**Who it is for**
- Aerial film crews who chase cars and skiers with a cinema camera. They fly it through goggles, own their batteries and propellers, and repair it on location.

**Product**
- A coaxial X8 cinelifter drone: four pairs of rotors, one above the other, sold ready to bind.
- 60 a year. Premium: performance and repair come before price.

**What it carries and mates with**
- Cinema camera of 2.5 kg, held by 1/4-20 screws and fed with 12 V, 60 W.
- Two 6-cell packs in series (44.4 V), 1.5 kg together, each up to 150 x 50 x 50 mm, with 7 mm AS150 plugs.
- 11 inch three-blade propellers, 5 mm bore.
- 868 MHz control and 5.8 GHz digital pilot video.

**Targets**
- Dry mass: 4.5 kg at most.
- Size: 660 x 660 mm over the turning propellers, 400 mm high without the camera.
- Thrust: continuous hover at full load; three times the take-off weight for 3 s.
- Camera pitch: set by hand anywhere from 10 to 35 degrees upward, and free of play in flight.
- Balance: the camera can be moved along the craft over at least 35 mm.
- Camera and batteries come off without tools, and no single slip of the hand may let either fall in flight.
- A motor or speed controller is changed without soldering.

**Where it works**
- Outdoors in dry weather, from grass and gravel. Turning parts stay 60 mm off the ground.
- Firm landings on level ground, at twice its weight.
- The pilot must see which way it faces from behind, know its position, and find it by ear.

**The maker**
- A small drone builder with machining, routing, printing and electronics benches, and suppliers of mouldings, castings, sheet metal, laminates, springs and harnesses.

# The design

**What the loads come to**

I budget 4.1 kg dry. With camera and packs that makes 8.1 kg, or 79.5 N. Three times that is 238 N. A coaxial pair loses about a fifth, so each rotor alone must reach 238 / (8 x 0.8) = 37 N. I size for 45 N, which gives 45 x 8 x 0.8 = 288 N in all and 72 N a corner. The camera then feels 3.6 g, or 89 N. Landing at twice the weight puts 40 N on each of four feet.

**How far apart the rotors stand**

The propellers are given, so the motor spacing is the first free choice. At 400 mm between opposite motors, neighbouring discs clear each other by only 4 mm and cover 16 mm of the body. At 530 mm the craft still fits the size limit, but every arm grows by 40 mm. I take 450 mm. Neighbouring discs clear by 39 mm, and their edges pass 85.5 mm from the centre, just outside the body's 76.5 mm corner faces.

**Camera above, batteries below**

The packs are 50 mm high. A body that held them would be half as deep again as one for the electronics alone, and on top they would compete with the camera. So they hang in a cage under the body, which also serves as landing gear. Their centre lies 97.5 mm below the arms and offsets part of the camera's height above them. The cage's plates stand 64 mm apart, which leaves room for pads and straps, and 11 mm for fingers. The lower motor shafts end 74 mm above the ground.

**Arms on edge, tied at their tips**

An 8 mm plate, 35 mm deep at the root, is (35/8)² = 19 times stiffer on edge than lying flat, and shows the rotor wash 8 mm instead of 35. It tapers toward the motor, so the strips above and below its two windows carry the load mostly by push and pull. The weakest section is the 5.5 mm left under a notch at the motor axis. If half the thrust enters at the arm's end, 36 N x 28 mm over 8 x 5.5² / 6 mm³ gives 25 MPa.

On edge, the arm is weak sideways. Four T-shaped braces therefore tie neighbouring tips together, and their spokes run back to the body. Arm tip, brace, spacers and cross key are all 10 mm high, so two flat motor plates close each corner. The key is half-lapped over the arm and keeps those plates from twisting against each other.

**Plates from one router**

Plates, arms and braces are phenolic laminate, routed from sheet. At 60 sets a year this needs no tooling; inside corners that take tabs get relief for the cutter. Woven carbon-epoxy would be much stiffer, but it conducts, and here live pads lie 5 mm above the floor and aerials are tied to the braces. The price is flexibility, so vibration needs a test.

Walls, hood, housings and feet are sintered in PA12. That suits hollow shapes without supports, and moulds for so many different pieces would not pay. The clamps' main parts and the tilt mount's frame, plate and struts are milled from 6061, and the cage posts, standoffs, corner spacers and spoke spacers turned from it.

**Motors, current and heat**

I buy 4214 outrunners wound for 490 rpm/V. Their torque constant is 9.55 / 490 = 0.0195 N m/A. I estimate 1.0 N m at 45 N of thrust, which takes 51 A; the speed controllers are rated at 80 A. Hover needs about 0.28 N m against 0.35 N m continuous. Drive is direct, on two 5 x 13 x 4 mm bearings.

Each controller lies on an arm's face inside a louvred cover. The cover reaches 105 mm from the centre, under the blade tips, so the wash cools it.

**A clamp that a knock can't open**

Thumb screws would need no tools, but they are slow and get lost in grass. Instead, camera and cage each ride on a 70 mm wedge plate. Its rear bevel slips under a fixed lip, and an eccentric cone on a lever presses the front one. The cone stops 35 degrees before dead centre, where its force acts 1.7 mm off the pivot. Friction acts at radii of 12.3 and 4 mm, so it holds itself from a coefficient of 1.7 / 16.3, about 0.1. A sprung catch in the wedge plate also clicks under the clamp's side wall. Release takes both the open lever and the pressed catch.

**Holding the camera's pitch**

Could friction in the hinge hold the pitch? The camera's 89 N acts 42 mm ahead of it, a moment of 3.7 N m. Two M3 screws at 1 kN each, with a friction of 0.15, hold less than 2 N m, so no. Two struts with their feet in slots do the work. The worst position is the lowest, 5 degrees, where they act on a 12.9 mm lever and carry 145 N each. About 132 N of that runs along each slot. At a friction of 0.15 one clamped face needs 880 N, which an M4 screw gives. The range is 5 to 40 degrees.

Below the mount, two more M4 screws run in the wedge plate's slot and let the camera move 37 mm forward and 3 mm aft. Further aft it would meet the battery plugs.

**Wiring and bought equipment**

The packs plug into two sockets in the deck. A printed block carries them, so the deck lifts off over them. A heavy-copper power board feeds the eight controllers through keyed plugs. It also supplies 12 V for the pilot's video and 5 V for the rest. A separate 12 V, 6 A converter feeds the cinema camera.

Phase leads follow the arms, and aerial leads follow the side spokes. The satellite receiver stands on a mast, away from the heavy currents. Tail lights and a buzzer sit on the rear brace.

**Building and repairing it**

The floor comes first, with standoffs and the cage clamp, then arms, power board, walls and controllers. The braces push through the walls, the motor plates close the corners, and the deck closes the body. Camera mount, cage and propellers follow.

A motor comes off on its plate: four screws, two bolts, a plug and a cable tie. With the deck off, a controller slides outward from its cover once its plugs are pulled and the arm's cable tie and a bead of silicone are cut.

**Check against the brief**

- **Dry mass:** 4.1 kg estimated; to be tested on the scales.
- **Size:** met, 597 mm square and 339 mm high.
- **Burst thrust:** 3.6 times the weight by estimate; to be tested.
- **Continuous hover:** 0.28 of 0.35 N m; to be tested for heat.
- **Pitch range:** met, 5 to 40 degrees, though a key must ease six screws to set it. Freedom from play under vibration is to be tested.
- **Balance:** met, 40 mm. The mount must be lifted out to reach the screws.
- **Tool-free release:** met; the camera comes off with its mount.
- **No single slip:** lever and catch both guard camera mount and cage; what the catch holds alone is to be tested. Two straps, with their buckles on opposite sides, keep the packs from sliding out of the cage; if there were only one, a slip could free both packs. Pulled to 30 N, a strap presses them onto their rubber pads with 60 N. At a friction of 0.5 that holds 30 N, twice their weight. Met for the packs by this estimate; either strap alone must pass a test with both.
- **Changes without soldering:** met, if spare motors are kept with their plugs fitted.
- **Camera screws and supply:** met, by a 6.6 mm slot and 72 W.
- **Packs, propellers and radio links:** met. Two packs, 100 mm wide together and 50 mm high, fit between posts 114 mm apart, with 60 mm of height under the roof's washers, and plug into AS150 sockets. The motor shafts are 5 mm; 868 MHz and 5.8 GHz equipment is fitted.
- **Ground clearance:** met, 74 mm.
- **Landing:** 40 N x 41 mm over a 23 x 6 mm section of the leg gives 12 MPa, where phenolic laminate breaks at about 100; met for the legs on four feet. On one foot, 159 N gives 47 MPa. A 3 mm cage floor would save about 0.12 kg, but there it would see 189 MPa and could break at a leg. Cage roof and adapter plate are 3 mm thick; a drop on one foot must show that they bear it too.
- **Dust:** the motors are open; to be tested.
- **Facing, position and sounder:** fitted; visibility and loudness to be tested.
- **Price:** not costed.

Some trade-offs remain. The current limit allows 150 A steadily, for about 200 N of thrust, but that asks some 0.7 N m of each motor, twice its continuous rating. The flight controller therefore limits the time of long climbs; a heat test must set how long. There is no main fuse, and pulling a plug is the only hard stop. So that nobody reaches between the rotors, the flight controller is set to stop them all if the radio link fails on the ground; each craft must show this with its propellers off. The clamp has 0.45 mm of take-up for wear. The battery straps run only 3.3 mm above the ground, and with a 3 mm cage floor a firm landing could bend the legs until they touch. The 6 mm floor bends an eighth as far, or half as far when one foot takes it all; the drop on one foot must show that the straps stay clear. On gravel, stones can still chafe them, so the feet need thicker soles before release.

Release waits for the thicker soles and for every test named here, above all for five: what the catch holds alone, one strap with both packs, the drop on one foot, the heat of long climbs, and a lost radio link on the ground.

design.py (build123d, millimetres) builds the pieces and their assembly, and ends with product, the parts list, where each made piece names the folder of its shop programs. Its other words: bodies: what moves as one, the first standing still; joins: how the copies of a body hold; joints: a tree, each at 0 in the pose drawn; holds_by: the pair that keeps a setting, or hand, or load; stops: copies that meet at the end of a range; loops: pins that close a linkage; springs: their two ends; cables: drawn only; order: each copy with the way it comes from, and how far; show: about six seconds of the product at work; along: threaded on before the wire is fixed; carries: the load of its use; yearly: how many are made in a year; spec: the ratings, loads, sizes and flows of such a product; drives: what moves each axis; tools: tool points with their payload; balances: it walks, flies, swims or balances. Part 1 of 3:

FILE: design.py
"""Coaxial X8 cinelifter: 11 inch propellers, 12 cells, 450 mm between opposite motors. The nose points to -x."""

from math import acos, atan2, cos, degrees, hypot, radians, sin, sqrt, tan

from build123d import *


# ---------------------------------------------------------------- sizes
M2_CLEAR, M3_CLEAR, M4_CLEAR = 2.2, 3.2, 4.3
M2_SINK, M3_SINK = 4.6, 6.8  # countersinks for ISO 10642
PLATE = 3
PLAY = 0.2  # between a tab and its mortise
PRINT_PLAY = 0.3  # between a printed piece and what it fits

# body
MID = 135  # height of the arms' centre plane
BODY_H = 35
DECK_FLAT, DECK_DIAGONAL, DECK_CORNER = 79.5, 76.5, 20
STANDOFF_R, STANDOFF_T, STANDOFF_D = 66, 15.5, 6  # along the arm, beside it, diameter
SPOKE_SCREW = 69.5
STACK = 30.5  # flight controller pattern
STACK_LOW, STACK_HIGH, GROMMET_H = 5, 8, 6
SOCKET_X, SOCKET_Y, SOCKET_D = 60, 11.5, 14
SOCKET_SPIGOT, SOCKET_HOLE, BLOCK_WALL = 11, SOCKET_D + 2 * PRINT_PLAY, 2.4  # the deck lifts off over the sockets
BLOCK_LEDGE_Z = 4  # the ledge that bears under the deck starts above the capacitors beside it
XT30_Y, XT30_L, XT30_W, XT30_SCREWS = 55, 13, 7.5, 20
PORT_Y, PORT_L, PORT_W = -52, 28, 5.5
USB_X, USB_L, USB_W, USB_DEEP = 7, 8.34, 2.56, 6.2  # the mouth of a USB-C socket
RADIO_Y, RADIO_L, RADIO_W, RADIO_H = -34, 25, 18, 6
CONVERTER_Y, CONVERTER_L, CONVERTER_W, CONVERTER_H = 28, 34, 20, 8  # inboard of the tall capacitors
FAN_X, FAN_SIZE, FAN_H, FAN_SCREWS = -53, 20, 6, 16
GRILLE_RADII, GRILLE_W, GRILLE_ARC = (4.5, 8), 1.8, 120
FLOOR_Z = MID - BODY_H / 2 - PLATE
DECK_Z = MID + BODY_H / 2
DECK_TOP = DECK_Z + PLATE

# arms and corners; radii are measured along the arm from the centre of the craft
MOTOR_R = 225
ARM_T, ARM_ROOT, ARM_SHOULDER, ARM_NECK, ARM_END, ARM_TIP_H = 8, 33, 80, 193, 253, 10
TAB_L, TAB_H = 9, 2.9
BODY_TABS = (37.5, 63.5)  # the inner one
TIP_TAB = 18  # beyond the motor's axis
ARM_WINDOWS, ARM_CHORD = ((86, 127), (134, 171)), 5.5
KEY_T, KEY_L, KEY_LAP = 4, 46, 4
MORTISE_RELIEF, TAB_RELIEF = 0.9, 1.3  # radii that let the cutters into square corners
MOTOR_PLATE_L, MOTOR_PLATE_W, EAR_W, NOSE_R = 62, 30, 12, 6
CORNER_BOLT_X, CORNER_BOLT_Y, EAR_X, EAR_Y = 26, 10, -6, 30.5
SHAFT_CLEAR = 9
SPACER_D = 5

# braces
BRACE_W, BRACE_H, BRACE_FILLET = 8, ARM_TIP_H, 18
BRACE_OUT = (MOTOR_R + EAR_X + EAR_Y) / sqrt(2)
BRACE_HALF = (MOTOR_R + EAR_X - EAR_Y) / sqrt(2)
BRACE_TOP = MID + BRACE_H / 2
FOOT_SCREW = 15.5  # hood and mast foot, from the middle of the bar
SMA_OUT, SMA_HOLE, SMA_THREAD = 172.5, 6.5, 6.35  # SMA bulkhead, 1/4-36
SPOKE_GAP = (BODY_H - BRACE_H) / 2

# body wall and its root covers
WALL_T, WALL_INSET, WALL_BLEND, BOSS_D = 2.4, 0.5, 6, 9.4
COVER_END, COVER_T, COVER_SKIN, COVER_EDGE = 105, 15.5, 1.8, 2
LOUVRES, LOUVRE_FIRST, LOUVRE_PITCH, LOUVRE_W, LOUVRE_LEAN, LOUVRE_FIELD = 6, 78, 4.6, 1.8, 18, (80.5, 102)
CABLE_SLOT_L, CABLE_SLOT_W, CABLE_SLOT_Z = 21, 6, 1
ESC_START, ESC_L, ESC_H, ESC_T = 56, 42, 24, 6.4
PLUG_L, PLUG_NOSE, PLUG_PITCH, PLUG_WALL, PLUG_GRIP, PHASE_PLUG_UP = 8, 6, 6, 1, 0.04, 2  # a keyed plug at each end of a controller

# motors: 42 x 14 stator, four M3 on a 30 mm circle
MOTOR_D, MOTOR_H, MOTOR_PCD, SHAFT_D, SHAFT_TOP = 49.5, 32, 30, 5, 53
CAN_Z, CAN_H, CAN_BORE, RIM_H = 6.5, 17, 46.6, 3
STATOR_D, STATOR_Z, STATOR_H, TEETH, POLES, AIR_GAP, TUBE_D = 42, 8.5, 14, 18, 24, 0.3, 17
BEARING_D, BEARING_W, BEARING_Z = 13, 4, 2  # 695 ZZ
LEAD_OUT = 48
MOTOR_Z = ARM_TIP_H / 2 + PLATE  # from the centre plane

# propellers: radius, leading edge y, trailing edge y, leading edge z, trailing edge z, thickness
HUB_D, HUB_H, PROP_WASHER_D, PROP_WASHER_H = 20, 9, 13, 2
BLADE = [(7, 4.5, -4.5, -2.5, -6.5, 4), (14, 8.5, -8.5, -0.8, -8.5, 4), (24, 13, -12, 1.5, -11, 3.2), (36, 14, -15, 2.5, -13, 2.8), (48, 14, -16.5, 2.5, -12.3, 2.5),
         (64, 13, -15.5, 2.5, -10, 2.2), (80, 12, -13.5, 2.5, -7.5, 2), (96, 11, -11.8, 2, -5.4, 1.8), (112, 9.5, -9.8, 1.5, -3.8, 1.5), (128, 7, -6.5, 0.3, -2.6, 1.1),
         (139.5, 3.5, -3, -1, -2.2, 0.7)]
# corner: bearing of its arm, sense of the upper rotor (1 is anticlockwise from above), blade angle above and below
CORNERS = {"front left": (225, 1, -10.5, -17.5), "front right": (135, -1, 26.5, 33), "rear left": (315, -1, 77.5, 78), "rear right": (45, 1, 31.5, 31.5)}

# battery cage
FOOT_WALL, FOOT_L, FOOT_BACK = 1.5, 35, 17
SOLE, SOLE_L, SOLE_W = 4.5, 20, 14  # a pad under each foot keeps the strap off the ground
CAGE_PLATE = 6  # the cage floor, so that one leg can take a landing
POST_X, POST_Y, POST_D, POST_H = 56, 61, 8, 64
CAGE_X, CAGE_WAIST, CAGE_ARCH, CAGE_BLEND = 83, 63, 90, 20
TOE_X, TOE_Y, LEG_W, LEG_ANGLE, LEG_L = 112, 127, 21, 49, 100
ROOF_LOBE, ROOF_X, ROOF_Y = 11, 53, 58
PAD_X, PAD_L, PAD_W, PAD_T, PAD_R = 49, 49, 102, 2, 2
STRAP_X, STRAP_Y, STRAP_W, STRAP_T, STRAP_H, STRAP_SLOT_L, STRAP_SLOT_W = 12, 54.5, 20, 1.2, 64, 50, 4  # two straps share the slots
STRAP_EDGE = 0.8  # chamfer where the strap turns under the floor
CUP_H = 2
DAMPER_D, DAMPER_H = 15, 15
ROOF_Z = SOLE + CAGE_PLATE + POST_H

# quick-release clamps
ADAPTER_L, ADAPTER_W, ADAPTER_CUT_X, ADAPTER_CUT_Y, ADAPTER_PAD = 76, 97, 11, 15.5, 2.5
ADAPTER_SCREW_X, ADAPTER_SCREW_Y, ADAPTER_SPARE_X, ADAPTER_SPARE_Y = 22.5, 38.5, 31, 29
CLAMP_SCREW = 8
CLAMP_NOSE, CLAMP_SHOULDER, CLAMP_REAR, CLAMP_W = -54, -41, 46, 54
CLAMP_BED, CLAMP_SIDE_H, CLAMP_REAR_H, CLAMP_CHANNEL = 9, 13.5, 17.5, 44
CLAMP_SIDE_START, CLAMP_STEP, CLAMP_BACK, LIP_W, LIP_H, RELIEF_START, RELIEF_FLOOR = -33, 12, 43, 18, 5.5, 22.5, 4
CLAMP_POCKETS, POCKET_L, POCKET_W, POCKET_Y, POCKET_DEEP = (-17, 9), 22, 10, 12, 1.5
LEAD_IN, TIP_PAST = 1, 0.5  # chamfers that guide the wedge plate in; how far a pointed cutter's tip passes the edge
WEDGE_L, WEDGE_W, WEDGE_H, WEDGE_BLUNT, BEVEL, GRIP_H = 70, 43.8, 10, 0.3, 30, 4  # lip and cone hold its bevels up to GRIP_H
SLIDE_FORE, SLIDE_AFT = 37, 3  # further aft, the mount would meet the battery plugs
SLIDE_REACH = CLAMP_SCREW + (SLIDE_FORE + SLIDE_AFT) / 2  # the slide's two M4 screws run so far each way in the wedge plate
GROOVE_W, GROOVE_H, SLIDE_NUT_W, SLIDE_NUT_H = 8, 2.5, 8, 5
PRESS_NUT_D, PRESS_NUT_L, PRESS_FLANGE_D, PRESS_FLANGE_H = 4.5, 2.8, 6.5, 1.2
LEVER_X, LEVER_H, LEVER_L, LEVER_W, LEVER_DROP, LEVER_EDGE = -45, 7, 26, 7, 7, 0.4
LEVER_ANGLE = 112
THUMB_FROM, THUMB_TO, THUMB_W, THUMB_DEEP = 12, 26, 4.4, 0.4
CAM_THROW, CAM_SHUT, CAM_FROM, CAM_TO = 3, 35, -100, 55  # grips 35 degrees before dead centre and locks itself from a friction of 0.1
PIVOT_D, PIVOT_HEAD_D, PIVOT_HEAD_H, PIVOT_THREAD, PIVOT_THREAD_L = 8, 12, 2, 6, 8.7
PIVOT_SLOT_W, PIVOT_SLOT_H = 1.2, 1
WAVE_OD, WAVE_ID, WAVE_T, WAVE_GAP = 14, 8.2, 0.15, 0.6  # 1.08 high when free, it lifts the lever against the screw's head with 25 N
CATCH_X, CATCH_T, CATCH_TAIL, CATCH_HEEL, CATCH_BITE, CATCH_TRAVEL = -14, 5, 12, 2.5, 1.8, 2.3
CATCH_FLOOR, CATCH_NOSE_H, CATCH_BEVEL, BUTTON_T, BUTTON_H = 1.5, 1.5, 1.2, 3, 8
SPRING_D, SPRING_WIRE, SPRING_COILS, SPRING_FREE, SPRING_L, SPRING_Z = 4, 0.4, 7, 11, 8, 7.4  # 2 N at rest, 3.6 N pressed
CUTTER_R = 1.7  # inside corners round the catch
LEVEL_X, LEVEL_L, LEVEL_W, LEVEL_H, LEVEL_RIM = 24, 37, 10, 9, 1.2
OVERHANG = GRIP_H * tan(radians(BEVEL))
CAM_X, CAM_Y = CAM_THROW * cos(radians(CAM_SHUT)), CAM_THROW * sin(radians(CAM_SHUT))
CAM_H, CAM_R = GRIP_H - WAVE_GAP, OVERHANG - WEDGE_L / 2 - LEVER_X - CAM_X  # the cone touches the wedge plate's front bevel; open, it leaves a throat 1.4 longer than the plate
NOSE_SLOPE = atan2(CLAMP_SHOULDER - CLAMP_NOSE, CLAMP_W / 2)
LEVER_SWING = 180 - LEVER_ANGLE + degrees(NOSE_SLOPE + acos(((LEVER_X - CLAMP_NOSE) * cos(NOSE_SLOPE) + LEVER_W / 2) / LEVER_L))  # until its post meets the nose
ADAPTER_Z = DECK_TOP + ADAPTER_PAD
CLAMP_Z = ADAPTER_Z + PLATE
MOUNT_Z = CLAMP_Z + CLAMP_BED + WEDGE_H
HANGER_Z = ROOF_Z + PLATE + DAMPER_H

# tilt mount
MOUNT_FRONT, MOUNT_REAR, MOUNT_W, MOUNT_CORNER = -46, 49, 70, 12
FRAME_FRONT, FRAME_W, FRAME_BED, RAIL_T, RAIL_H, SILL_END, SILL_H = -42, 58, 2, 6, 10, -35, 5
FRAME_WINDOW = (-18, 30)
RAIL_SCREW_X, RAIL_NUT_X, RAIL_NOTCH_W, RAIL_NOTCH_Z = -28, 33, 8, 7
STUD_X, STUD_Y, DISC_D, DISC_T = -24, 14, 16, 2
HINGE_X, HINGE_H, HINGE_R = 42, 16, 3.75
PIN_BORE, PIN_SEAT_D, PIN_SEAT_H = 3.1, 5.7, 3  # sunk M3 cap screws clamp the hinge and the struts' heads
SLOT_H, SLOT_W, RECESS_END, RECESS_DEEP = 6, 4.2, 25, 2
TILT, TILT_MIN, TILT_MAX, TICKS, TICK_DEEP = 20, 5, 40, (10, 20, 30, 40), 0.3
TILT_L, TILT_T, TILT_NECK_L, TILT_NECK_W = 84, 7.5, 17, 45.9
CAMERA_SLOT, CAMERA_SLOT_W = (-72.5, -13), 6.6  # for the camera's 1/4-20 screws
SIDE_SLOT, SIDE_SLOT_Y, SIDE_SLOT_W = (-52, -15), 17.5, 5.4
STUD_HOLE_D, KEY_HOLE_Y, KEY_HOLE_D, SPARE_PINS = 14, 25.5, 4.5, (-42, -62)
STRUT_PIN, STRUT_L, STRUT_T, STRUT_HEAD, STRUT_FOOT = 26.5, 30, 5, 3.5, 4.5
RAIL_Y = (FRAME_W - RAIL_T) / 2
STRUT_Y = SIDE_SLOT_Y + SIDE_SLOT_W / 2 - STRUT_T  # a strut's inner face; its outer one lies on the wall of the side slot
STRUT_BOSS = FRAME_W / 2 - RAIL_T - STRUT_Y  # reaches the rail, which the tilt screw clamps against it
FRAME_Z = MOUNT_Z + PLATE

# fittings on the braces
HOOD_PROFILE = [(-4.5, 0), (-4.5, 14), (1, 23), (11, 32), (17, 29), (28, 12), (37.5, 6), (37.5, -7), (9, -9), (9, 0)]
HOOD_W, HOOD_TOP_W, HOOD_TAIL_W, HOOD_WAIST, HOOD_EAR_D, HOOD_EAR_H = 29, 24.5, 13, 17, 7, 7.5
FPV_W, FPV_L, FPV_TILT, FPV_X, FPV_Z, FPV_SCREW_BACK, FPV_SCREW_UP = 20, 20, 25, -8, 19, 10, 3.5
GPS_Z, GPS_SIZE, GPS_H, GPS_WALL, GPS_CONE, GPS_BOARD, GPS_BOARD_Z, GPS_LEAD_X = 305, 42, 21, 2, 10, 36, 15.5, 13
MAST_D, MAST_FOOT_H, MAST_SEAT, MAST_TIES = 4, 3, 8, (208, 274)
LIGHT_Y, LIGHT_L, LIGHT_WALL, LIGHT_ROOM, LED_BAR_L, LED_BAR_W = 62.5, 49, 1.5, 3.4, 44, 8
BUZZER_X, BUZZER_L, BUZZER_W, BUZZER_H, BUZZER_WALL = 111.5, 27, 18, 12.5, 1.6
ANTENNA_RISE, ANTENNA_BEND_R, ANTENNA_BEND, ANTENNA_D, ANTENNA_CAP = 52, 195, 40, 5.4, 20
AERIAL_Y, AERIAL_L, AERIAL_LEAN, AERIAL_T, AERIAL_TIES = 144, 150, 19, 5, (137, 151)
TIE_W, TIE_T, ARM_TIE_R, SIDE_TIE, FRONT_TIE, REAR_TIE = 2.5, 0.9, 123, 92, 116, 148
MAIN_D, SUPPLY_D, PHASE_D, LEAD_D, CORE_D = 8, 3.4, 2.4, 2, 0.9

# boards
BOARD_T, BOARD_REACH, BOARD_LOBE, BOARD_CLEAR = 2, 65.5, 30.5, 1.5
BOARD_Z = FLOOR_Z + PLATE + STACK_LOW
FC_SIZE, FC_Z = 38, BOARD_Z + BOARD_T + STACK_HIGH
VIDEO_X, VIDEO_L, VIDEO_W, VIDEO_H, VIDEO_SCREWS = -49, 30.5, 32.5, 14.5, 25.5
VIDEO_POST_D, VIDEO_PILOT_D, VIDEO_PILOT_H, VIDEO_POST_HOLE = 4.4, 2.8, 1.4, 3
ESC_PADS, ESC_WIRE_HOLE, MAIN_WIRE_HOLE = ((32.5, 19.5), (27, 12)), 3, 5.5  # pads in the rear lobe; the other lobes are alike
OUTLETS, OUTLET_PITCH, OUTLET_H = {"camera": (-6.5, 33), "video": (3.5, 31), "controller": (0, -31)}, 2.5, 7  # keyed JST XH sockets of two, three and four poles

UP = (Align.CENTER, Align.CENTER, Align.MIN)
DOWN = (Align.CENTER, Align.CENTER, Align.MAX)


# ---------------------------------------------------------------- geometry that several pieces share
def turned(x, y, angle):
    a = radians(angle)
    return x * cos(a) - y * sin(a), x * sin(a) + y * cos(a)


def four(x, y):
    return [(sx * x, sy * y) for sx in (-1, 1) for sy in (-1, 1)]


def both_sides(place, y):
    """On the left and the right of a place, z pointing outward."""
    return [place * Pos(0, s * y, 0) * Rot(-90 * s, 0, 0) for s in (-1, 1)]


def arm_half_height(r):
    return BODY_H / 2 - (BODY_H - ARM_TIP_H) / 2 * (r - ARM_SHOULDER) / (ARM_NECK - ARM_SHOULDER)


def strut_pin(tilt):
    """x and height above the frame's underside of the struts' upper pin."""
    return HINGE_X - STRUT_PIN * cos(radians(tilt)), HINGE_H + STRUT_PIN * sin(radians(tilt))


def foot_x(tilt):
    """Where the struts' feet stand in the frame's slots."""
    x, z = strut_pin(tilt)
    return x - sqrt(STRUT_L**2 - (z - SLOT_H) ** 2)


def corners_at(sketch, points):
    return [v for v in sketch.vertices() if any(hypot(v.X - x, v.Y - y) < 0.3 for x, y in points)]


ARM_ANGLES = [corner[0] for corner in CORNERS.values()]
SIDE_ANGLES = (180, 0, 270, 90)  # front, rear, left, right
STANDOFFS = [turned(STANDOFF_R, side * STANDOFF_T, a) for a in ARM_ANGLES for side in (1, -1)]
SPOKE_SCREWS = [turned(SPOKE_SCREW, 0, a) for a in SIDE_ANGLES]
STACK_SCREWS = four(STACK / 2, STACK / 2)
ADAPTER_SCREWS = four(ADAPTER_SCREW_X, ADAPTER_SCREW_Y)
CLAMP_SCREWS = [(-CLAMP_SCREW, 0), (CLAMP_SCREW, 0)]
SLIDE_SCREWS = [(SLIDE_FORE - SLIDE_REACH, 0), (SLIDE_REACH - SLIDE_AFT, 0)]
SOCKETS = [(SOCKET_X, -SOCKET_Y), (SOCKET_X, SOCKET_Y)]
POSTS = four(POST_X, POST_Y)
MOTOR_SCREWS = [turned(MOTOR_PCD / 2, 0, a) for a in (45, 135, 225, 315)]
SPACER_BOLTS = four(CORNER_BOLT_X, CORNER_BOLT_Y)
EAR_BOLTS = [(EAR_X, -EAR_Y), (EAR_X, EAR_Y)]
CORNER_BOLTS = SPACER_BOLTS + EAR_BOLTS
FAN_HOLES = [(FAN_X + x, y) for x, y in four(FAN_SCREWS / 2, FAN_SCREWS / 2)]
VIDEO_HOLES = [(VIDEO_X + x, y) for x, y in four(VIDEO_SCREWS / 2, VIDEO_SCREWS / 2)]
XT30_HOLES = [(-XT30_SCREWS / 2, XT30_Y), (XT30_SCREWS / 2, XT30_Y)]
STUDS = [(STUD_X, -STUD_Y), (STUD_X, STUD_Y)]
RAIL_SCREWS = [(RAIL_SCREW_X, -RAIL_Y), (RAIL_SCREW_X, RAIL_Y)]
RAIL_NUTS = [(RAIL_NUT_X, -RAIL_Y), (RAIL_NUT_X, RAIL_Y)]
MAST_SCREWS = [(0, -FOOT_SCREW), (0, FOOT_SCREW), (-FOOT_SCREW, 0)]
FPV_PLANE = Plane((FPV_X, 0, FPV_Z), x_dir=(0, 1, 0), z_dir=(cos(radians(FPV_TILT)), 0, -sin(radians(FPV_TILT))))  # on the lens, z into the camera


def mortise_sketch():
    length, width, inset = TAB_L + PLAY, ARM_T + PLAY, MORTISE_RELIEF * 0.65
    with BuildSketch() as mortise:
        Rectangle(length, width)
        with Locations(four(length / 2 - inset, width / 2 - inset)):
            Circle(MORTISE_RELIEF)
    return mortise.sketch


def body_plate_sketch():
    """The octagon of deck and floor, with the mortises for the arms' tabs."""
    mortise = mortise_sketch()
    with BuildSketch() as plate:
        Rectangle(2 * DECK_FLAT, 2 * DECK_FLAT)
        Rectangle(2 * DECK_DIAGONAL, 2 * DECK_DIAGONAL, rotation=45, mode=Mode.INTERSECT)
        fillet(plate.vertices(), DECK_CORNER)
        for r in BODY_TABS:
            with PolarLocations(r, 4, 45):
                add(mortise, mode=Mode.SUBTRACT)
    return plate.sketch


def brace_sketch(grow=0.0):
    """A T about the centre of the craft: the spoke along +x, the bar across its end."""
    width = BRACE_W + 2 * grow
    with BuildSketch() as tee:
        with Locations((BRACE_OUT, 0)):
            SlotCenterToCenter(2 * BRACE_HALF, width, rotation=90)
        with Locations(((BRACE_OUT + SPOKE_SCREW) / 2 - 1, 0)):
            SlotCenterToCenter(BRACE_OUT - SPOKE_SCREW - 2, width)
        fillet(corners_at(tee, [(BRACE_OUT - width / 2, s * width / 2) for s in (-1, 1)]), BRACE_FILLET - grow)
    return tee.sketch


# ---------------------------------------------------------------- laminate plates
def make_deck():
    outline = body_plate_sketch()
    with BuildPart() as deck:
        with BuildSketch():
            add(outline)
            with Locations((0, XT30_Y)):
                RectangleRounded(XT30_L + 0.4, XT30_W + 0.4, 1.2, mode=Mode.SUBTRACT)
            with Locations((0, PORT_Y)):
                RectangleRounded(PORT_L, PORT_W, 1, mode=Mode.SUBTRACT)
            for r, start in zip(GRILLE_RADII, (30, -60)):
                for half in (0, 180):
                    SlotArc(Edge.make_circle(r, Plane((FAN_X, 0, 0)), start + half, start + half + GRILLE_ARC), GRILLE_W, mode=Mode.SUBTRACT)
        extrude(amount=PLATE)
        with Locations(Plane.XY.offset(PLATE)):
            with Locations(STANDOFFS + ADAPTER_SCREWS):
                Hole(M3_CLEAR / 2)
            with Locations(SPOKE_SCREWS):
                CounterSinkHole(M3_CLEAR / 2, M3_SINK / 2, counter_sink_angle=90)
            with Locations(FAN_HOLES + XT30_HOLES):
                CounterSinkHole(M2_CLEAR / 2, M2_SINK / 2, counter_sink_angle=90)
            with Locations(SOCKETS):
                Hole(SOCKET_HOLE / 2)
    return deck.part


def make_body_floor():
    outline = body_plate_sketch()
    with BuildPart() as floor:
        extrude(outline, amount=PLATE)
        with Locations(STANDOFFS + SPOKE_SCREWS):
            Hole(M3_CLEAR / 2)
        with Locations(CLAMP_SCREWS):
            Hole(M4_CLEAR / 2)
        with Locations([Location((x, y, 0), (180, 0, 0)) for x, y in STACK_SCREWS]):  # flush under the cage clamp
            CounterSinkHole(M3_CLEAR / 2, M3_SINK / 2, counter_sink_angle=90)
    return floor.part


def make_arm():
    """Stands on edge: x runs out from the centre of the craft, y is up."""
    root, tip, inset = BODY_H / 2, ARM_TIP_H / 2, TAB_RELIEF * 0.65
    tabs = [(r, root) for r in BODY_TABS] + [(MOTOR_R + TIP_TAB, tip)]
    with BuildPart() as arm:
        with BuildSketch() as side:
            Polygon((ARM_ROOT, -root), (ARM_SHOULDER, -root), (ARM_NECK, -tip), (ARM_END, -tip), (ARM_END, tip), (ARM_NECK, tip), (ARM_SHOULDER, root), (ARM_ROOT, root), align=None)
            fillet(corners_at(side, [(ARM_NECK, -tip), (ARM_NECK, tip)]), 10)
            for r, height in tabs:
                with Locations((r, 0)):
                    Rectangle(TAB_L, 2 * (height + TAB_H))
                with Locations([(r + x, y) for x, y in four(TAB_L / 2 + inset, height + inset) if r + x > ARM_ROOT]):
                    Circle(TAB_RELIEF, mode=Mode.SUBTRACT)
                chamfer(corners_at(side, [(r + x, y) for x, y in four(TAB_L / 2, height + TAB_H)]), 0.5)  # lead-in
            with Locations((MOTOR_R, tip)):
                Rectangle(KEY_T + PLAY, 2 * KEY_LAP, mode=Mode.SUBTRACT)
                with Locations([(s * ((KEY_T + PLAY) / 2 - inset), inset - KEY_LAP) for s in (-1, 1)]):
                    Circle(TAB_RELIEF, mode=Mode.SUBTRACT)
        extrude(amount=ARM_T)
        with BuildSketch() as windows:
            for start, end in ARM_WINDOWS:
                high, low = arm_half_height(start) - ARM_CHORD, arm_half_height(end) - ARM_CHORD
                Polygon((start, -high), (end, -low), (end, low), (start, high), align=None)
            fillet(windows.vertices(), 1.8)
        extrude(amount=ARM_T, mode=Mode.SUBTRACT)
    return arm.part


def make_cross_key():
    """Half-lapped over the arm, between the motors: it keeps the two motor plates from twisting."""
    depth, width, inset = ARM_TIP_H - KEY_LAP + PLAY, ARM_T + PLAY, TAB_RELIEF * 0.65
    with BuildPart() as key:
        with BuildSketch():
            Rectangle(KEY_L, ARM_TIP_H)
            with Locations((0, -ARM_TIP_H / 2)):
                Rectangle(width, 2 * depth, mode=Mode.SUBTRACT)
                with Locations([(s * (width / 2 - inset), depth - inset) for s in (-1, 1)]):
                    Circle(TAB_RELIEF, mode=Mode.SUBTRACT)
        extrude(amount=KEY_T)
    return key.part


def make_motor_plate():
    mortise = mortise_sketch()
    with BuildPart() as plate:
        with BuildSketch() as outline:
            RectangleRounded(MOTOR_PLATE_L, MOTOR_PLATE_W, MOTOR_PLATE_L / 2 - CORNER_BOLT_X)
            with Locations((EAR_X, 0)):
                SlotCenterToCenter(2 * EAR_Y, EAR_W, rotation=90)
            with Locations((MOTOR_PLATE_L / 2, 0)):
                Circle(NOSE_R)
            fillet(corners_at(outline, [(EAR_X + x, y) for x, y in four(EAR_W / 2, MOTOR_PLATE_W / 2)]), 10)
            fillet(corners_at(outline, [(MOTOR_PLATE_L / 2, s * NOSE_R) for s in (-1, 1)]), 4)
            with Locations((TIP_TAB, 0)):
                add(mortise, mode=Mode.SUBTRACT)
        extrude(amount=PLATE)
        Hole(SHAFT_CLEAR / 2)
        with Locations(MOTOR_SCREWS + CORNER_BOLTS + [(MOTOR_PLATE_L / 2, 0)]):
            Hole(M3_CLEAR / 2)
    return plate.part


def brace(holes, diameter):
    outline = brace_sketch()
    with BuildPart() as tee:
        extrude(outline, amount=BRACE_H)
        with Locations((BRACE_OUT, -BRACE_HALF), (BRACE_OUT, BRACE_HALF), (SPOKE_SCREW, 0)):
            Hole(M3_CLEAR / 2)
        with Locations(holes):
            Hole(diameter / 2)
    return tee.part


def make_side_brace():
    return brace([(SMA_OUT, 0)], SMA_HOLE)


def make_end_brace():
    return brace([(BRACE_OUT + x, y) for x, y in MAST_SCREWS], M3_CLEAR)


def make_adapter_plate():
    """Carries the camera clamp on the deck; a second one hangs the cage under the body."""
    x, y = ADAPTER_L / 2, ADAPTER_W / 2
    half = [(x - ADAPTER_CUT_X, -y), (x, ADAPTER_CUT_Y - y), (x, y - ADAPTER_CUT_Y), (x - ADAPTER_CUT_X, y)]
    with BuildPart() as plate:
        with BuildSketch() as outline:
            Polygon(*half, *[(-a, -b) for a, b in half], align=None)
            fillet(outline.vertices(), 6)
        extrude(amount=PLATE)
        with Locations(ADAPTER_SCREWS + four(ADAPTER_SPARE_X, ADAPTER_SPARE_Y)):
            Hole(M3_CLEAR / 2)
        with Locations(CLAMP_SCREWS):
            Hole(M4_CLEAR / 2)
    return plate.part


def make_mount_plate():
    with BuildPart() as plate:
        with BuildSketch() as outline:
            with Locations(((MOUNT_FRONT + MOUNT_REAR) / 2, 0)):
                Rectangle(MOUNT_REAR - MOUNT_FRONT, MOUNT_W)
            fillet(outline.vertices().group_by(Axis.X)[-1], 1.5)
            fillet(outline.vertices().group_by(Axis.X)[0], MOUNT_CORNER)
        extrude(amount=PLATE)
        with Locations(SLIDE_SCREWS):
            Hole(M4_CLEAR / 2)
        with Locations(RAIL_SCREWS):  # for press nuts
            Hole(PRESS_NUT_D / 2)
        with Locations([Location((x, y, 0), (180, 0, 0)) for x, y in STUDS + RAIL_NUTS]):  # flush below, to slide on the wedge plate
            CounterSinkHole(M3_CLEAR / 2, M3_SINK / 2, counter_sink_angle=90)
    return plate.part


def make_stud_disc():
    with BuildPart() as disc:
        Cylinder(DISC_D / 2, DISC_T, align=UP)
        Hole(M3_CLEAR / 2)
    return disc.part


def make_cage_roof():
    """Four lobes, joined by hollow arcs that are tangent to them."""
    def tangent(along, across, waist):
        radius = ((along - waist) ** 2 + across**2 - ROOF_LOBE**2) / (2 * (ROOF_LOBE + along - waist))
        share = ROOF_LOBE / (radius + ROOF_LOBE)
        return along + (waist + radius - along) * share, across * (1 - share)

    (ax, ay), (by, bx) = tangent(POST_X, POST_Y, ROOF_X), tangent(POST_Y, POST_X, ROOF_Y)
    cx, cy = POST_X + ROOF_LOBE / sqrt(2), POST_Y + ROOF_LOBE / sqrt(2)
    with BuildPart() as roof:
        with BuildSketch():
            with BuildLine():
                for s in (-1, 1):
                    ThreePointArc((s * ax, -ay), (s * ROOF_X, 0), (s * ax, ay))
                    ThreePointArc((-bx, s * by), (0, s * ROOF_Y), (bx, s * by))
                for sx, sy in four(1, 1):
                    ThreePointArc((sx * ax, sy * ay), (sx * cx, sy * cy), (sx * bx, sy * by))
            make_face()
        extrude(amount=PLATE)
        with Locations(POSTS):
            Hole(M3_CLEAR / 2)
        with Locations(ADAPTER_SCREWS):
            Hole(M3_CLEAR / 2)
    return roof.part


def leg_places(back):
    """On each leg of the cage floor, so far behind the middle of its toe, x along the leg."""
    x, y = TOE_X - back * cos(radians(LEG_ANGLE)), TOE_Y - back * sin(radians(LEG_ANGLE))
    return [Location((sx * x, sy * y), degrees(atan2(sy * tan(radians(LEG_ANGLE)), sx))) for sx, sy in four(1, 1)]


def make_cage_floor():
    with BuildPart() as floor:
        with BuildSketch() as outline:
            Rectangle(2 * CAGE_X, 2 * CAGE_WAIST)
            with Locations(leg_places(LEG_L / 2)):
                SlotCenterToCenter(LEG_L, LEG_W)
            with Locations(four(CAGE_X - LEG_W / 2, CAGE_WAIST)):  # the straight ends run on into the legs
                Rectangle(LEG_W, 1.5 * LEG_W)
            fillet([v for v in outline.vertices() if abs(abs(v.Y) - CAGE_WAIST) < 0.01], CAGE_ARCH)
            fillet([v for v in outline.vertices() if abs(abs(v.X) - CAGE_X) < 0.01 and abs(v.Y) > CAGE_WAIST], CAGE_BLEND)
            with Locations((0, -STRAP_Y), (0, STRAP_Y)):
                SlotOverall(STRAP_SLOT_L, STRAP_SLOT_W, mode=Mode.SUBTRACT)
        extrude(amount=CAGE_PLATE)
        chamfer([edge for slot in floor.faces().sort_by(Axis.Z)[0].inner_wires() for edge in slot.edges()], STRAP_EDGE)
        with Locations([Location((x, y, 0), (180, 0, 0)) for x, y in POSTS]):
            CounterSinkHole(M3_CLEAR / 2, M3_SINK / 2, counter_sink_angle=90)
    return floor.part


def make_battery_pad():
    with BuildPart() as pad:
        with BuildSketch():
            RectangleRounded(PAD_L, PAD_W, PAD_R)
        extrude(amount=PAD_T)
    return pad.part


# ---------------------------------------------------------------- milled aluminium
# where the pointed cutter's tip runs to chamfer the clamp's walls: x at which it runs out, y, z
WALL_CHAMFERS = [(end, s * y, top - LEAD_IN - TIP_PAST) for s in (-1, 1) for y in (CLAMP_CHANNEL / 2 - TIP_PAST, CLAMP_W / 2 + TIP_PAST)
                 for end, top in ((CLAMP_STEP - 2 * LEAD_IN, CLAMP_SIDE_H), (WEDGE_L / 2, CLAMP_REAR_H))]
CLAMP_RAMPS = ((CLAMP_SIDE_START, CLAMP_BED, CLAMP_SIDE_H), (CLAMP_STEP, CLAMP_SIDE_H, CLAMP_REAR_H))  # x, from and to which height the walls rise at 45 degrees
KEEPER_H = CLAMP_BED + CATCH_FLOOR + CATCH_NOSE_H + PLAY


def clamp_blank():
    """The clamp body before its ramps and chamfers."""
    half, lip_top, lip = CLAMP_W / 2, CLAMP_BED + LIP_H, WEDGE_L / 2 - OVERHANG
    with BuildPart() as clamp:
        with BuildSketch() as outline:
            Polygon((CLAMP_NOSE, 0), (CLAMP_SHOULDER, -half), (CLAMP_REAR, -half), (CLAMP_REAR, half), (CLAMP_SHOULDER, half), align=None)
            fillet(outline.vertices().group_by(Axis.X)[0], 10)
            fillet([v for v in outline.vertices() if abs(v.Y) > half - 0.01], 3)
        extrude(amount=CLAMP_REAR_H)
        for end, height, _ in CLAMP_RAMPS:
            with Locations((end, 0, height)):
                Box(2 * CLAMP_REAR, 2 * CLAMP_W, CLAMP_REAR_H, align=(Align.MAX, Align.CENTER, Align.MIN), mode=Mode.SUBTRACT)
        with BuildSketch(Plane.XY.offset(lip_top)):
            with Locations((CLAMP_BACK, 0)):
                RectangleRounded(3 * CLAMP_REAR, CLAMP_CHANNEL, 3, align=(Align.MAX, Align.CENTER))
        extrude(amount=CLAMP_REAR_H, mode=Mode.SUBTRACT)
        with BuildSketch(Plane.XZ):  # the bed, and the lip that overhangs the wedge plate's rear bevel
            Polygon((CLAMP_NOSE, CLAMP_BED), (WEDGE_L / 2, CLAMP_BED), (lip, CLAMP_BED + GRIP_H), (lip, lip_top), (CLAMP_NOSE, lip_top), align=None)
        extrude(amount=CLAMP_CHANNEL / 2, both=True, mode=Mode.SUBTRACT)
        with BuildSketch(Plane.XY.offset(RELIEF_FLOOR)):  # pockets from which the dovetail cutter enters
            with Locations([((RELIEF_START + CLAMP_BACK) / 2, s * (LIP_W + CLAMP_CHANNEL) / 4) for s in (-1, 1)]):
                RectangleRounded(CLAMP_BACK - RELIEF_START, (CLAMP_CHANNEL - LIP_W) / 2, 3)
        extrude(amount=CLAMP_REAR_H, mode=Mode.SUBTRACT)
        with BuildSketch(Plane.XY.offset(CLAMP_BED)):
            with Locations([(x, s * POCKET_Y) for x in CLAMP_POCKETS for s in (-1, 1)]):
                RectangleRounded(POCKET_L, POCKET_W, 2.6)
        extrude(amount=-POCKET_DEEP, mode=Mode.SUBTRACT)
        with Locations(CLAMP_SCREWS):
            Hole(4 / 2)  # M4
        with Locations((LEVER_X, 0)):
            Hole(PIVOT_THREAD / 2)  # M6
        with Locations(STACK_SCREWS):  # a key reaches the stack screws through the cage clamp
            Hole(M3_CLEAR / 2)
    return clamp.part


def keeper_sketch():
    """The pocket, cut from below, in which the safety catch's nose lies under the side wall."""
    with BuildSketch() as pocket:
        with Locations((CATCH_X, CLAMP_CHANNEL / 2 - CUTTER_R)):
            RectangleRounded(CATCH_T + 3 * PLAY, CATCH_BITE + PLAY + 2 * CUTTER_R, CUTTER_R, align=(Align.CENTER, Align.MIN))
    return pocket.sketch


def make_clamp_body():
    blank, keeper, vee = clamp_blank(), keeper_sketch(), LEAD_IN + TIP_PAST + PLAY
    with BuildPart() as clamp:
        add(blank)
        chamfer([e for e in clamp.edges().filter_by(Axis.Y) if abs(e.center().Z - CLAMP_BED - LIP_H) < 0.01 and e.center().X < WEDGE_L / 2], LEAD_IN)
        with BuildSketch(Plane.XZ):
            for x, low, high in CLAMP_RAMPS:
                Polygon((x, low), (x + high - low, high), (x, high), align=None)
        extrude(amount=CLAMP_W / 2, both=True, mode=Mode.SUBTRACT)
        for end, y, z in WALL_CHAMFERS:
            with BuildSketch(Plane.YZ.offset(end)):
                Polygon((y, z), (y + vee, z + vee), (y - vee, z + vee), align=None)
            extrude(amount=CLAMP_SIDE_START - end, mode=Mode.SUBTRACT)
            with Locations((end, y, z)):  # where the cutter runs out
                Cone(0, vee, vee, align=UP, mode=Mode.SUBTRACT)
        extrude(keeper, amount=KEEPER_H, mode=Mode.SUBTRACT)
    return clamp.part


def catch_pockets():
    """In the wedge plate: the catch's channel, its spring's room with a square seat, and the slot whose ends stop its heel."""
    width, seat, inset = CATCH_T + PLAY, CATCH_TAIL - SPRING_L, TAB_RELIEF * 0.65
    with BuildSketch() as channel:
        with Locations((CATCH_X, CATCH_TAIL - CATCH_TRAVEL - CUTTER_R)):
            RectangleRounded(width, WEDGE_W / 2 - CATCH_HEEL, CUTTER_R, align=(Align.CENTER, Align.MIN))
    with BuildSketch() as room:
        with Locations((CATCH_X, seat)):
            Rectangle(width, SPRING_L, align=(Align.CENTER, Align.MIN))
            with Locations([(s * (width / 2 - inset), inset) for s in (-1, 1)]):
                Circle(TAB_RELIEF)
        fillet(room.vertices().group_by(Axis.Y)[-1], CUTTER_R)
    with BuildSketch() as heel:
        with Locations((CATCH_X, CATCH_TAIL - CATCH_TRAVEL)):
            RectangleRounded(width + 2 * CUTTER_R, CATCH_TRAVEL + CATCH_HEEL, CUTTER_R, align=(Align.CENTER, Align.MIN))
    return channel.sketch, room.sketch, heel.sketch


SPRING_FLOOR, HEEL_SLOT_H = SPRING_Z - SPRING_D / 2 - PLAY, CATCH_FLOOR + PLAY


def make_wedge_plate():
    slope, (channel, room, heel) = tan(radians(BEVEL)), catch_pockets()
    side = [(WEDGE_L / 2 - WEDGE_BLUNT, 0), (WEDGE_L / 2 - WEDGE_BLUNT, WEDGE_BLUNT / slope), (WEDGE_L / 2 - WEDGE_H * slope, WEDGE_H)]
    with BuildPart() as wedge:
        with BuildSketch(Plane.XZ):
            Polygon(*side, *[(-x, z) for x, z in side[::-1]], align=None)
        extrude(amount=WEDGE_W / 2, both=True)
        with BuildSketch(Plane.YZ):
            with Locations((-WEDGE_W / 2, 0), (WEDGE_W / 2, 0)):
                RegularPolygon(LEAD_IN, 4)
        extrude(amount=WEDGE_L / 2, both=True, mode=Mode.SUBTRACT)
        with BuildSketch():
            SlotOverall(2 * SLIDE_REACH + 4, M4_CLEAR)  # its ends stop the M4 screws
        extrude(amount=WEDGE_H, mode=Mode.SUBTRACT)
        with BuildSketch():
            SlotCenterToCenter(2 * SLIDE_REACH, GROOVE_W)  # for their heads
        extrude(amount=GROOVE_H, mode=Mode.SUBTRACT)
        for pocket, floor in ((channel, CATCH_FLOOR), (room, SPRING_FLOOR)):
            extrude(Pos(0, 0, floor) * pocket, amount=WEDGE_H, mode=Mode.SUBTRACT)
        extrude(heel, amount=HEEL_SLOT_H, mode=Mode.SUBTRACT)
    return wedge.part


def make_safety_catch():
    """A sprung bolt in the wedge plate, x across the clamp and y up. Its nose clicks under the side wall and holds the plate
    on the bed and under the lip, whatever the lever does, until the button outside the wall is pressed."""
    wall, top, nose_top = CLAMP_CHANNEL / 2, WEDGE_H - PLAY, CATCH_FLOOR + CATCH_NOSE_H
    tip, button, bridge = wall + CATCH_BITE, CLAMP_W / 2 + CATCH_TRAVEL + PLAY, nose_top + 2 * CUTTER_R
    with BuildPart() as catch:
        with BuildSketch() as side:
            Polygon((CATCH_TAIL, PLAY), (CATCH_TAIL + CATCH_HEEL, PLAY), (CATCH_TAIL + CATCH_HEEL, CATCH_FLOOR), (tip - CATCH_BEVEL, CATCH_FLOOR), (tip, CATCH_FLOOR + CATCH_BEVEL), (tip, nose_top),
                    (wall - PLAY, nose_top), (wall - PLAY, bridge), (button, bridge), (button, top - BUTTON_H), (button + BUTTON_T, top - BUTTON_H), (button + BUTTON_T, top), (CATCH_TAIL, top), align=None)
            fillet(corners_at(side, [(button, bridge)]), CUTTER_R)
            fillet(side.vertices().group_by(Axis.X)[-1], 1)
            with Locations((wall - PLAY, nose_top + CUTTER_R), (CATCH_TAIL + CATCH_HEEL + CUTTER_R, CATCH_FLOOR)):
                Circle(CUTTER_R, mode=Mode.SUBTRACT)
        extrude(amount=CATCH_T)
    return catch.part


def make_slide_nut():
    """Lies on the plate that the wedge plate carries; each screw keeps it from turning with the other; z = 0 is its top."""
    with BuildPart() as slider:
        with BuildSketch():
            SlotCenterToCenter(2 * CLAMP_SCREW, SLIDE_NUT_W)
        extrude(amount=-SLIDE_NUT_H)
        with Locations(CLAMP_SCREWS):
            Hole(4 / 2)  # M4
    return slider.part


def lever_sketch():
    with BuildSketch() as outline:
        with Locations((CAM_X, CAM_Y)):
            Circle(CAM_R)
        with Locations(turned(LEVER_L / 2, 0, LEVER_ANGLE)):
            SlotCenterToCenter(LEVER_L, LEVER_W, rotation=LEVER_ANGLE)
        fillet([v for v in outline.vertices() if abs(abs(turned(v.X, v.Y, -LEVER_ANGLE)[1]) - LEVER_W / 2) < 0.01 and hypot(v.X, v.Y) < LEVER_L / 2], 2.6)
    return outline.sketch


CAM_PATH = CAM_R + TIP_PAST * tan(radians(BEVEL))  # radius on which the pointed cutter's tip runs


def make_clamp_lever():
    """Drawn shut, about its pivot. The hub is an eccentric cone that wedges the plate down and back."""
    height, outline = CAM_H + TIP_PAST, lever_sketch()
    half = height * tan(radians(BEVEL))
    with BuildPart() as lever:
        extrude(outline, amount=LEVER_H)
        chamfer(lever.edges().group_by(Axis.Z)[-1], LEVER_EDGE)
        with Locations(turned(LEVER_L, 0, LEVER_ANGLE)):
            Cylinder(LEVER_W / 2, LEVER_DROP, align=DOWN)
        with BuildSketch(Plane((CAM_X, CAM_Y, 0), x_dir=turned(1, 0, CAM_FROM), z_dir=turned(0, -1, CAM_FROM))):
            Polygon((CAM_PATH - half, 0), (CAM_PATH + half, 0), (CAM_PATH, height), align=None)
        revolve(axis=Axis((CAM_X, CAM_Y, 0), (0, 0, 1)), revolution_arc=CAM_TO - CAM_FROM, mode=Mode.SUBTRACT)
        with Locations((CAM_X, CAM_Y)), Locations([turned(CAM_PATH, 0, a) for a in (CAM_FROM, CAM_TO)]):  # where the cutter runs out
            Cone(half - 0.01, 0, height - 0.02, align=UP, mode=Mode.SUBTRACT)
        with Locations((0, 0, LEVER_H)):
            CounterBoreHole(PIVOT_D / 2, (PIVOT_HEAD_D + PLAY) / 2, PIVOT_HEAD_H)
        with BuildSketch(Location((0, 0, LEVER_H), LEVER_ANGLE)):
            with Locations(((THUMB_FROM + THUMB_TO) / 2, 0)):
                RectangleRounded(THUMB_TO - THUMB_FROM, THUMB_W, CUTTER_R)
        extrude(amount=-THUMB_DEEP, mode=Mode.SUBTRACT)
    return lever.part


def make_tilt_frame():
    rear, channel = HINGE_X + HINGE_R, FRAME_W - 2 * RAIL_T
    stroke_from, stroke_to = foot_x(TILT_MIN) - 2, foot_x(TILT_MAX) + 2  # the slots' ends stop the M4 clamp screws
    with BuildPart() as frame:
        with BuildSketch(Plane.XZ):
            with Locations((FRAME_FRONT, 0)):
                Rectangle(rear - FRAME_FRONT, RAIL_H, align=Align.MIN)
            with Locations((HINGE_X, HINGE_H)):
                Rectangle(2 * HINGE_R, HINGE_H, align=(Align.CENTER, Align.MAX))
                Circle(HINGE_R)
                Circle(PIN_BORE / 2, mode=Mode.SUBTRACT)
            with Locations((RAIL_SCREW_X, RAIL_NOTCH_Z)):
                Rectangle(RAIL_NOTCH_W, RAIL_H, align=(Align.CENTER, Align.MIN), mode=Mode.SUBTRACT)
            with Locations(((stroke_from + stroke_to) / 2, SLOT_H)):
                SlotOverall(stroke_to - stroke_from, SLOT_W, mode=Mode.SUBTRACT)
            with Locations([(foot_x(tilt), RAIL_H) for tilt in TICKS]):  # ticks of the tilt scale
                RegularPolygon(TICK_DEEP, 4, mode=Mode.SUBTRACT)
        extrude(amount=FRAME_W / 2, both=True)
        with Locations((0, 0, SILL_H)):
            Box(3 * rear, channel, 2 * HINGE_H, align=UP, mode=Mode.SUBTRACT)
        with BuildSketch(Plane.XY.offset(FRAME_BED)):
            with Locations((SILL_END, 0)):
                RectangleRounded(3 * rear, channel, 2.6, align=(Align.MIN, Align.CENTER))
        extrude(amount=SILL_H, mode=Mode.SUBTRACT)
        with BuildSketch():
            with Locations((sum(FRAME_WINDOW) / 2, 0)):
                RectangleRounded(FRAME_WINDOW[1] - FRAME_WINDOW[0], channel, 2.6)
        extrude(amount=FRAME_BED, mode=Mode.SUBTRACT)
        with BuildSketch(Plane.XZ.offset(FRAME_W / 2 - RECESS_DEEP), Plane.XZ.offset(-FRAME_W / 2)):
            with Locations((RECESS_END / 2, SLOT_H)):
                SlotCenterToCenter(RECESS_END, SLOT_W)
        extrude(amount=RECESS_DEEP, mode=Mode.SUBTRACT)
        with Locations(both_sides(Pos(HINGE_X, 0, HINGE_H), FRAME_W / 2)):
            Cylinder(PIN_SEAT_D / 2, PIN_SEAT_H, align=DOWN, mode=Mode.SUBTRACT)
        with Locations(STUDS + RAIL_SCREWS + RAIL_NUTS + [((FRAME_FRONT + SILL_END) / 2, 0)]):
            Hole(M3_CLEAR / 2)
    return frame.part


TILT_TAPS = [(0, TILT_NECK_W / 2, 11)] + [(x, FRAME_W / 2, 11) for x in SPARE_PINS]  # x, y of the face, depth


def make_tilt_plate():
    """About its hinge, lying level."""
    with BuildPart() as plate:
        with BuildSketch() as outline:
            with Locations((-TILT_NECK_L, 0)):
                Rectangle(TILT_L - TILT_NECK_L, FRAME_W, align=(Align.MAX, Align.CENTER))
            with Locations((HINGE_R, 0)):
                Rectangle(TILT_L, TILT_NECK_W, align=(Align.MAX, Align.CENTER))
            fillet(corners_at(outline, [(-TILT_NECK_L, s * TILT_NECK_W / 2) for s in (-1, 1)]), 2.6)
            fillet(corners_at(outline, [(x, s * w / 2) for x, w in ((-TILT_L, FRAME_W), (-TILT_NECK_L, FRAME_W), (HINGE_R, TILT_NECK_W)) for s in (-1, 1)]), 1)
            with Locations((sum(CAMERA_SLOT) / 2, 0)):
                SlotOverall(CAMERA_SLOT[1] - CAMERA_SLOT[0], CAMERA_SLOT_W, mode=Mode.SUBTRACT)
            for s in (-1, 1):
                with Locations((sum(SIDE_SLOT) / 2, s * SIDE_SLOT_Y)):
                    SlotOverall(SIDE_SLOT[1] - SIDE_SLOT[0], SIDE_SLOT_W, mode=Mode.SUBTRACT)
                with Locations((STUD_X - HINGE_X, s * (STUD_Y + 1.5))):  # room for the frame's studs
                    Circle(STUD_HOLE_D / 2, mode=Mode.SUBTRACT)
                with Locations((RAIL_SCREW_X - HINGE_X, s * KEY_HOLE_Y)):  # a key reaches the rails' screws
                    Circle(KEY_HOLE_D / 2, mode=Mode.SUBTRACT)
        extrude(amount=TILT_T / 2, both=True)
        for x, y, depth in TILT_TAPS:
            with Locations(both_sides(Pos(x, 0, 0), y)):
                Cylinder(3 / 2, depth, align=DOWN, mode=Mode.SUBTRACT)  # M3
        with Locations(both_sides(Pos(-STRUT_PIN, 0, 0), FRAME_W / 2)):
            CounterBoreHole(PIN_BORE / 2, PIN_SEAT_D / 2, PIN_SEAT_H, FRAME_W / 2 - SIDE_SLOT_Y)
    return plate.part

def make_strut():
    with BuildPart() as strut:
        with BuildSketch() as outline:
            SlotCenterPoint((STRUT_L / 2, 0), (0, 0), 2 * STRUT_HEAD)
            with Locations((STRUT_L, 0)):
                Circle(STRUT_FOOT)
            fillet([v for v in outline.vertices() if abs(abs(v.Y) - STRUT_HEAD) < 0.01 and v.X > STRUT_L / 2], 8)
        extrude(amount=STRUT_T)
        Hole(3 / 2)  # M3
        with Locations((STRUT_L, 0)):
            Cylinder(STRUT_FOOT, STRUT_BOSS, align=UP)
            Hole(4 / 2)  # M4
    return strut.part


# ---------------------------------------------------------------- turned pieces
EDGE = 0.3  # chamfer on turned ends
POST_TAP = 12


def pillar(diameter, length, bore, depth=None):
    """A round pillar, bored right through or to a depth from each end."""
    with BuildPart() as post:
        Cylinder(diameter / 2, length, align=UP)
        chamfer(post.edges().filter_by(GeomType.CIRCLE), EDGE)
        Cylinder(bore / 2, depth or length, align=UP, mode=Mode.SUBTRACT)
        if depth:
            with Locations((0, 0, length)):
                Cylinder(bore / 2, depth, align=DOWN, mode=Mode.SUBTRACT)
    return post.part


def make_cage_post():
    return pillar(POST_D, POST_H, 3, POST_TAP)  # M3


def make_body_standoff():
    return pillar(STANDOFF_D, BODY_H, 3, POST_TAP)  # M3


def make_spoke_standoff():
    return pillar(STANDOFF_D, SPOKE_GAP, 3)  # M3


def make_spoke_spacer():
    return pillar(STANDOFF_D, SPOKE_GAP, M3_CLEAR)


def make_corner_spacer():
    return pillar(SPACER_D, ARM_TIP_H, 3)  # M3


PIVOT_SHANK, PIVOT_NECK_D, PIVOT_NECK_L, PIVOT_TIP = PIVOT_D - 0.05, 4.7, 1.6, 0.7
PIVOT_GRIP = WAVE_GAP + LEVER_H - PIVOT_HEAD_H


def make_lever_screw():
    """A slotted shoulder screw; z = 0 is the shoulder."""
    with BuildPart() as screw:
        Cylinder(PIVOT_THREAD / 2, PIVOT_THREAD_L, align=DOWN)  # M6
        chamfer(screw.edges().group_by(Axis.Z)[0], PIVOT_TIP)
        Cylinder(PIVOT_D, PIVOT_NECK_L, align=DOWN, mode=Mode.SUBTRACT)
        Cylinder(PIVOT_NECK_D / 2, PIVOT_NECK_L, align=DOWN)
        Cylinder(PIVOT_SHANK / 2, PIVOT_GRIP, align=UP)
        with Locations((0, 0, PIVOT_GRIP)):
            Cylinder(PIVOT_HEAD_D / 2, PIVOT_HEAD_H, align=UP)
        chamfer(screw.edges().group_by(Axis.Z)[-1], EDGE)
        with Locations((0, 0, PIVOT_GRIP + PIVOT_HEAD_H)):
            Box(2 * PIVOT_HEAD_D, PIVOT_SLOT_W, 2 * PIVOT_SLOT_H, mode=Mode.SUBTRACT)
    return screw.part


def make_catch_spring():
    """A coil spring at its fitted length."""
    return ring(SPRING_D - 2 * SPRING_WIRE, SPRING_D, SPRING_L)


# ---------------------------------------------------------------- printed pieces
def make_body_wall():
    """The rear quarter of the wall, between two arms, with half a root cover at each end; z = 0 is the centre plane."""
    flat, diagonal, face = DECK_FLAT - WALL_INSET, DECK_DIAGONAL - WALL_INSET, ARM_T / 2 + PLAY
    beside_arm = Plane(origin=(0, 0, 0), x_dir=(1, 1, 0), z_dir=(1, -1, 0))  # x out along the arm, y up, z away from its face
    corner, root = (flat, diagonal * sqrt(2) - flat), turned(diagonal, -COVER_T, 45)
    inner_flat, inner_diagonal = flat - WALL_T, diagonal - WALL_T
    inner_corner = (inner_flat, inner_diagonal * sqrt(2) - inner_flat)
    high, low = (BODY_H - PRINT_PLAY) / 2, arm_half_height(COVER_END) - PRINT_PLAY / 2  # so that the plates seat on the arms
    with BuildPart() as wall:
        with BuildSketch(beside_arm.offset(face)):
            Polygon((inner_diagonal, -high), (ARM_SHOULDER, -high), (COVER_END, -low), (COVER_END, low), (ARM_SHOULDER, high), (inner_diagonal, high), align=None)
        extrude(amount=COVER_T - face)
        local = {e: beside_arm.to_local_coords(e.center()) for e in wall.edges()}
        fillet([e for e, p in local.items() if p.X > COVER_END - 0.1 and p.Z > face + 1 or p.Z > COVER_T - 0.1 and p.X > inner_diagonal + 1], COVER_EDGE)
        with BuildSketch(Plane.XY.offset(-high)) as plan:
            Polygon((inner_flat, 0), (flat, 0), corner, root, turned(ARM_SHOULDER + WALL_BLEND / 2, -COVER_T, 45), turned(ARM_SHOULDER + WALL_BLEND / 2, 1 - COVER_T, 45),
                    turned(inner_diagonal, 1 - COVER_T, 45), inner_corner, align=None)
            fillet(corners_at(plan, [corner]), DECK_CORNER - WALL_INSET)
            fillet(corners_at(plan, [inner_corner]), DECK_CORNER - WALL_INSET - WALL_T)
            fillet(corners_at(plan, [root]), WALL_BLEND)
            with Locations(Location(turned(STANDOFF_R, -STANDOFF_T, 45), 45)):  # a boss threads on the standoff
                Circle(BOSS_D / 2)
                Rectangle(diagonal - STANDOFF_R - 1, WALL_T, align=(Align.MIN, Align.CENTER))
                Circle(STANDOFF_D / 2 + 0.2, mode=Mode.SUBTRACT)
        extrude(amount=2 * high)
        with BuildSketch(beside_arm):  # room for a speed controller
            high, low = high - COVER_SKIN, low - COVER_SKIN
            Polygon((inner_diagonal - 1, -high), (ARM_SHOULDER, -high), (COVER_END + 1, -low), (COVER_END + 1, low), (ARM_SHOULDER, high), (inner_diagonal - 1, high), align=None)
        extrude(amount=COVER_T - COVER_EDGE - 0.4, mode=Mode.SUBTRACT)
        with BuildSketch(beside_arm.offset(COVER_T - COVER_EDGE - 0.5)):  # louvres, which run over the cover's edges
            lean = tan(radians(LOUVRE_LEAN))
            for r in (LOUVRE_FIRST + i * LOUVRE_PITCH for i in range(LOUVRES)):
                top, bottom = min(BODY_H / 2, (r - LOUVRE_FIELD[0]) / lean), max(-BODY_H / 2, (r - LOUVRE_FIELD[1]) / lean)
                SlotCenterPoint((r - lean * (top + bottom) / 2, (top + bottom) / 2), (r - lean * top, top), LOUVRE_W)
        extrude(amount=COVER_T / 2, mode=Mode.SUBTRACT)
        add(wall.part, rotation=(180, 0, 0))
        with BuildSketch(Plane.YZ.offset(flat)):  # the spoke, and a cable on each side of it
            Rectangle(BRACE_W + 0.5, BRACE_H + 0.5)
            with Locations((0, CABLE_SLOT_Z)):
                SlotOverall(CABLE_SLOT_L, CABLE_SLOT_W)
        extrude(amount=-2 * WALL_T, mode=Mode.SUBTRACT)
    return wall.part


def make_camera_hood():
    """Stands on the middle of the front bar and straddles the spoke."""
    front, tail, top = HOOD_PROFILE[0][0], max(x for x, _ in HOOD_PROFILE), max(z for _, z in HOOD_PROFILE)
    tee = brace_sketch(0.25)
    with BuildPart() as hood:
        with BuildSketch(Plane.XZ) as side:
            Polygon(*HOOD_PROFILE[::-1], align=None)
            fillet(corners_at(side, HOOD_PROFILE[1:6]), 4)
        extrude(amount=HOOD_W / 2, both=True)
        with BuildSketch(Plane.YZ.offset(front)) as face:
            Polygon((-HOOD_W / 2, -BRACE_H), (HOOD_W / 2, -BRACE_H), (HOOD_W / 2, top / 2), (HOOD_TOP_W / 2, top), (-HOOD_TOP_W / 2, top), (-HOOD_W / 2, top / 2), align=None)
            fillet(face.vertices().group_by(Axis.Y)[-1], 6)
        extrude(amount=tail - front, mode=Mode.INTERSECT)
        with BuildSketch(Plane.XY.offset(-BRACE_H)) as plan:
            for s in (-1, 1):
                Polygon(*[(HOOD_WAIST, s * HOOD_W / 2 + s), (tail + 1, s * HOOD_TAIL_W / 2), (tail + 1, s * HOOD_W / 2 + s)][::s], align=None)
        extrude(amount=top + BRACE_H, mode=Mode.SUBTRACT)
        with Locations((0, -FOOT_SCREW), (0, FOOT_SCREW)):
            Cylinder(HOOD_EAR_D / 2, HOOD_EAR_H, align=UP)
            Cylinder(2.3 / 2, HOOD_EAR_H - 1, align=UP, mode=Mode.SUBTRACT)  # pilot for a 2.9 tapping screw
        with BuildSketch(Location((BRACE_OUT, 0, 0), (0, 0, 180))):
            add(tee)
        extrude(amount=-BRACE_H, mode=Mode.SUBTRACT)
        with BuildSketch(FPV_PLANE.offset(FPV_L + 3)):  # for a 20 mm camera
            RectangleRounded(FPV_W + 0.3, FPV_W + 3, 2)
        extrude(amount=-2 * FPV_L, mode=Mode.SUBTRACT)
        with Locations((front, 0, 0)):
            Box(FPV_L / 2 + 3, FPV_W + 0.3, FPV_W / 2, align=(Align.MIN, Align.CENTER, Align.MIN), mode=Mode.SUBTRACT)
        with Locations([FPV_PLANE * Location((s * (FPV_W / 2 + 2), up, FPV_SCREW_BACK), (0, 90 * s, 0)) for s in (-1, 1) for up in (-FPV_SCREW_UP, FPV_SCREW_UP)]):
            Cylinder(M2_CLEAR / 2, 4, align=DOWN, mode=Mode.SUBTRACT)
            Cylinder(4.6 / 2, 3, align=UP, mode=Mode.SUBTRACT)
        with BuildSketch(Plane.YZ.offset(FPV_L / 2)):  # vents
            with Locations([(s * 4.5, z) for s in (-1, 1) for z in (12, 17.5, 23)]):
                Circle(1.8)
        extrude(amount=tail, mode=Mode.SUBTRACT)
        with BuildSketch(Plane.YZ.offset(front)):  # the way out for the camera's lead, open from the pocket to the tail
            with Locations((0, 3)):
                SlotOverall(8, 3.6)
        extrude(amount=tail - front, mode=Mode.SUBTRACT)
    return hood.part
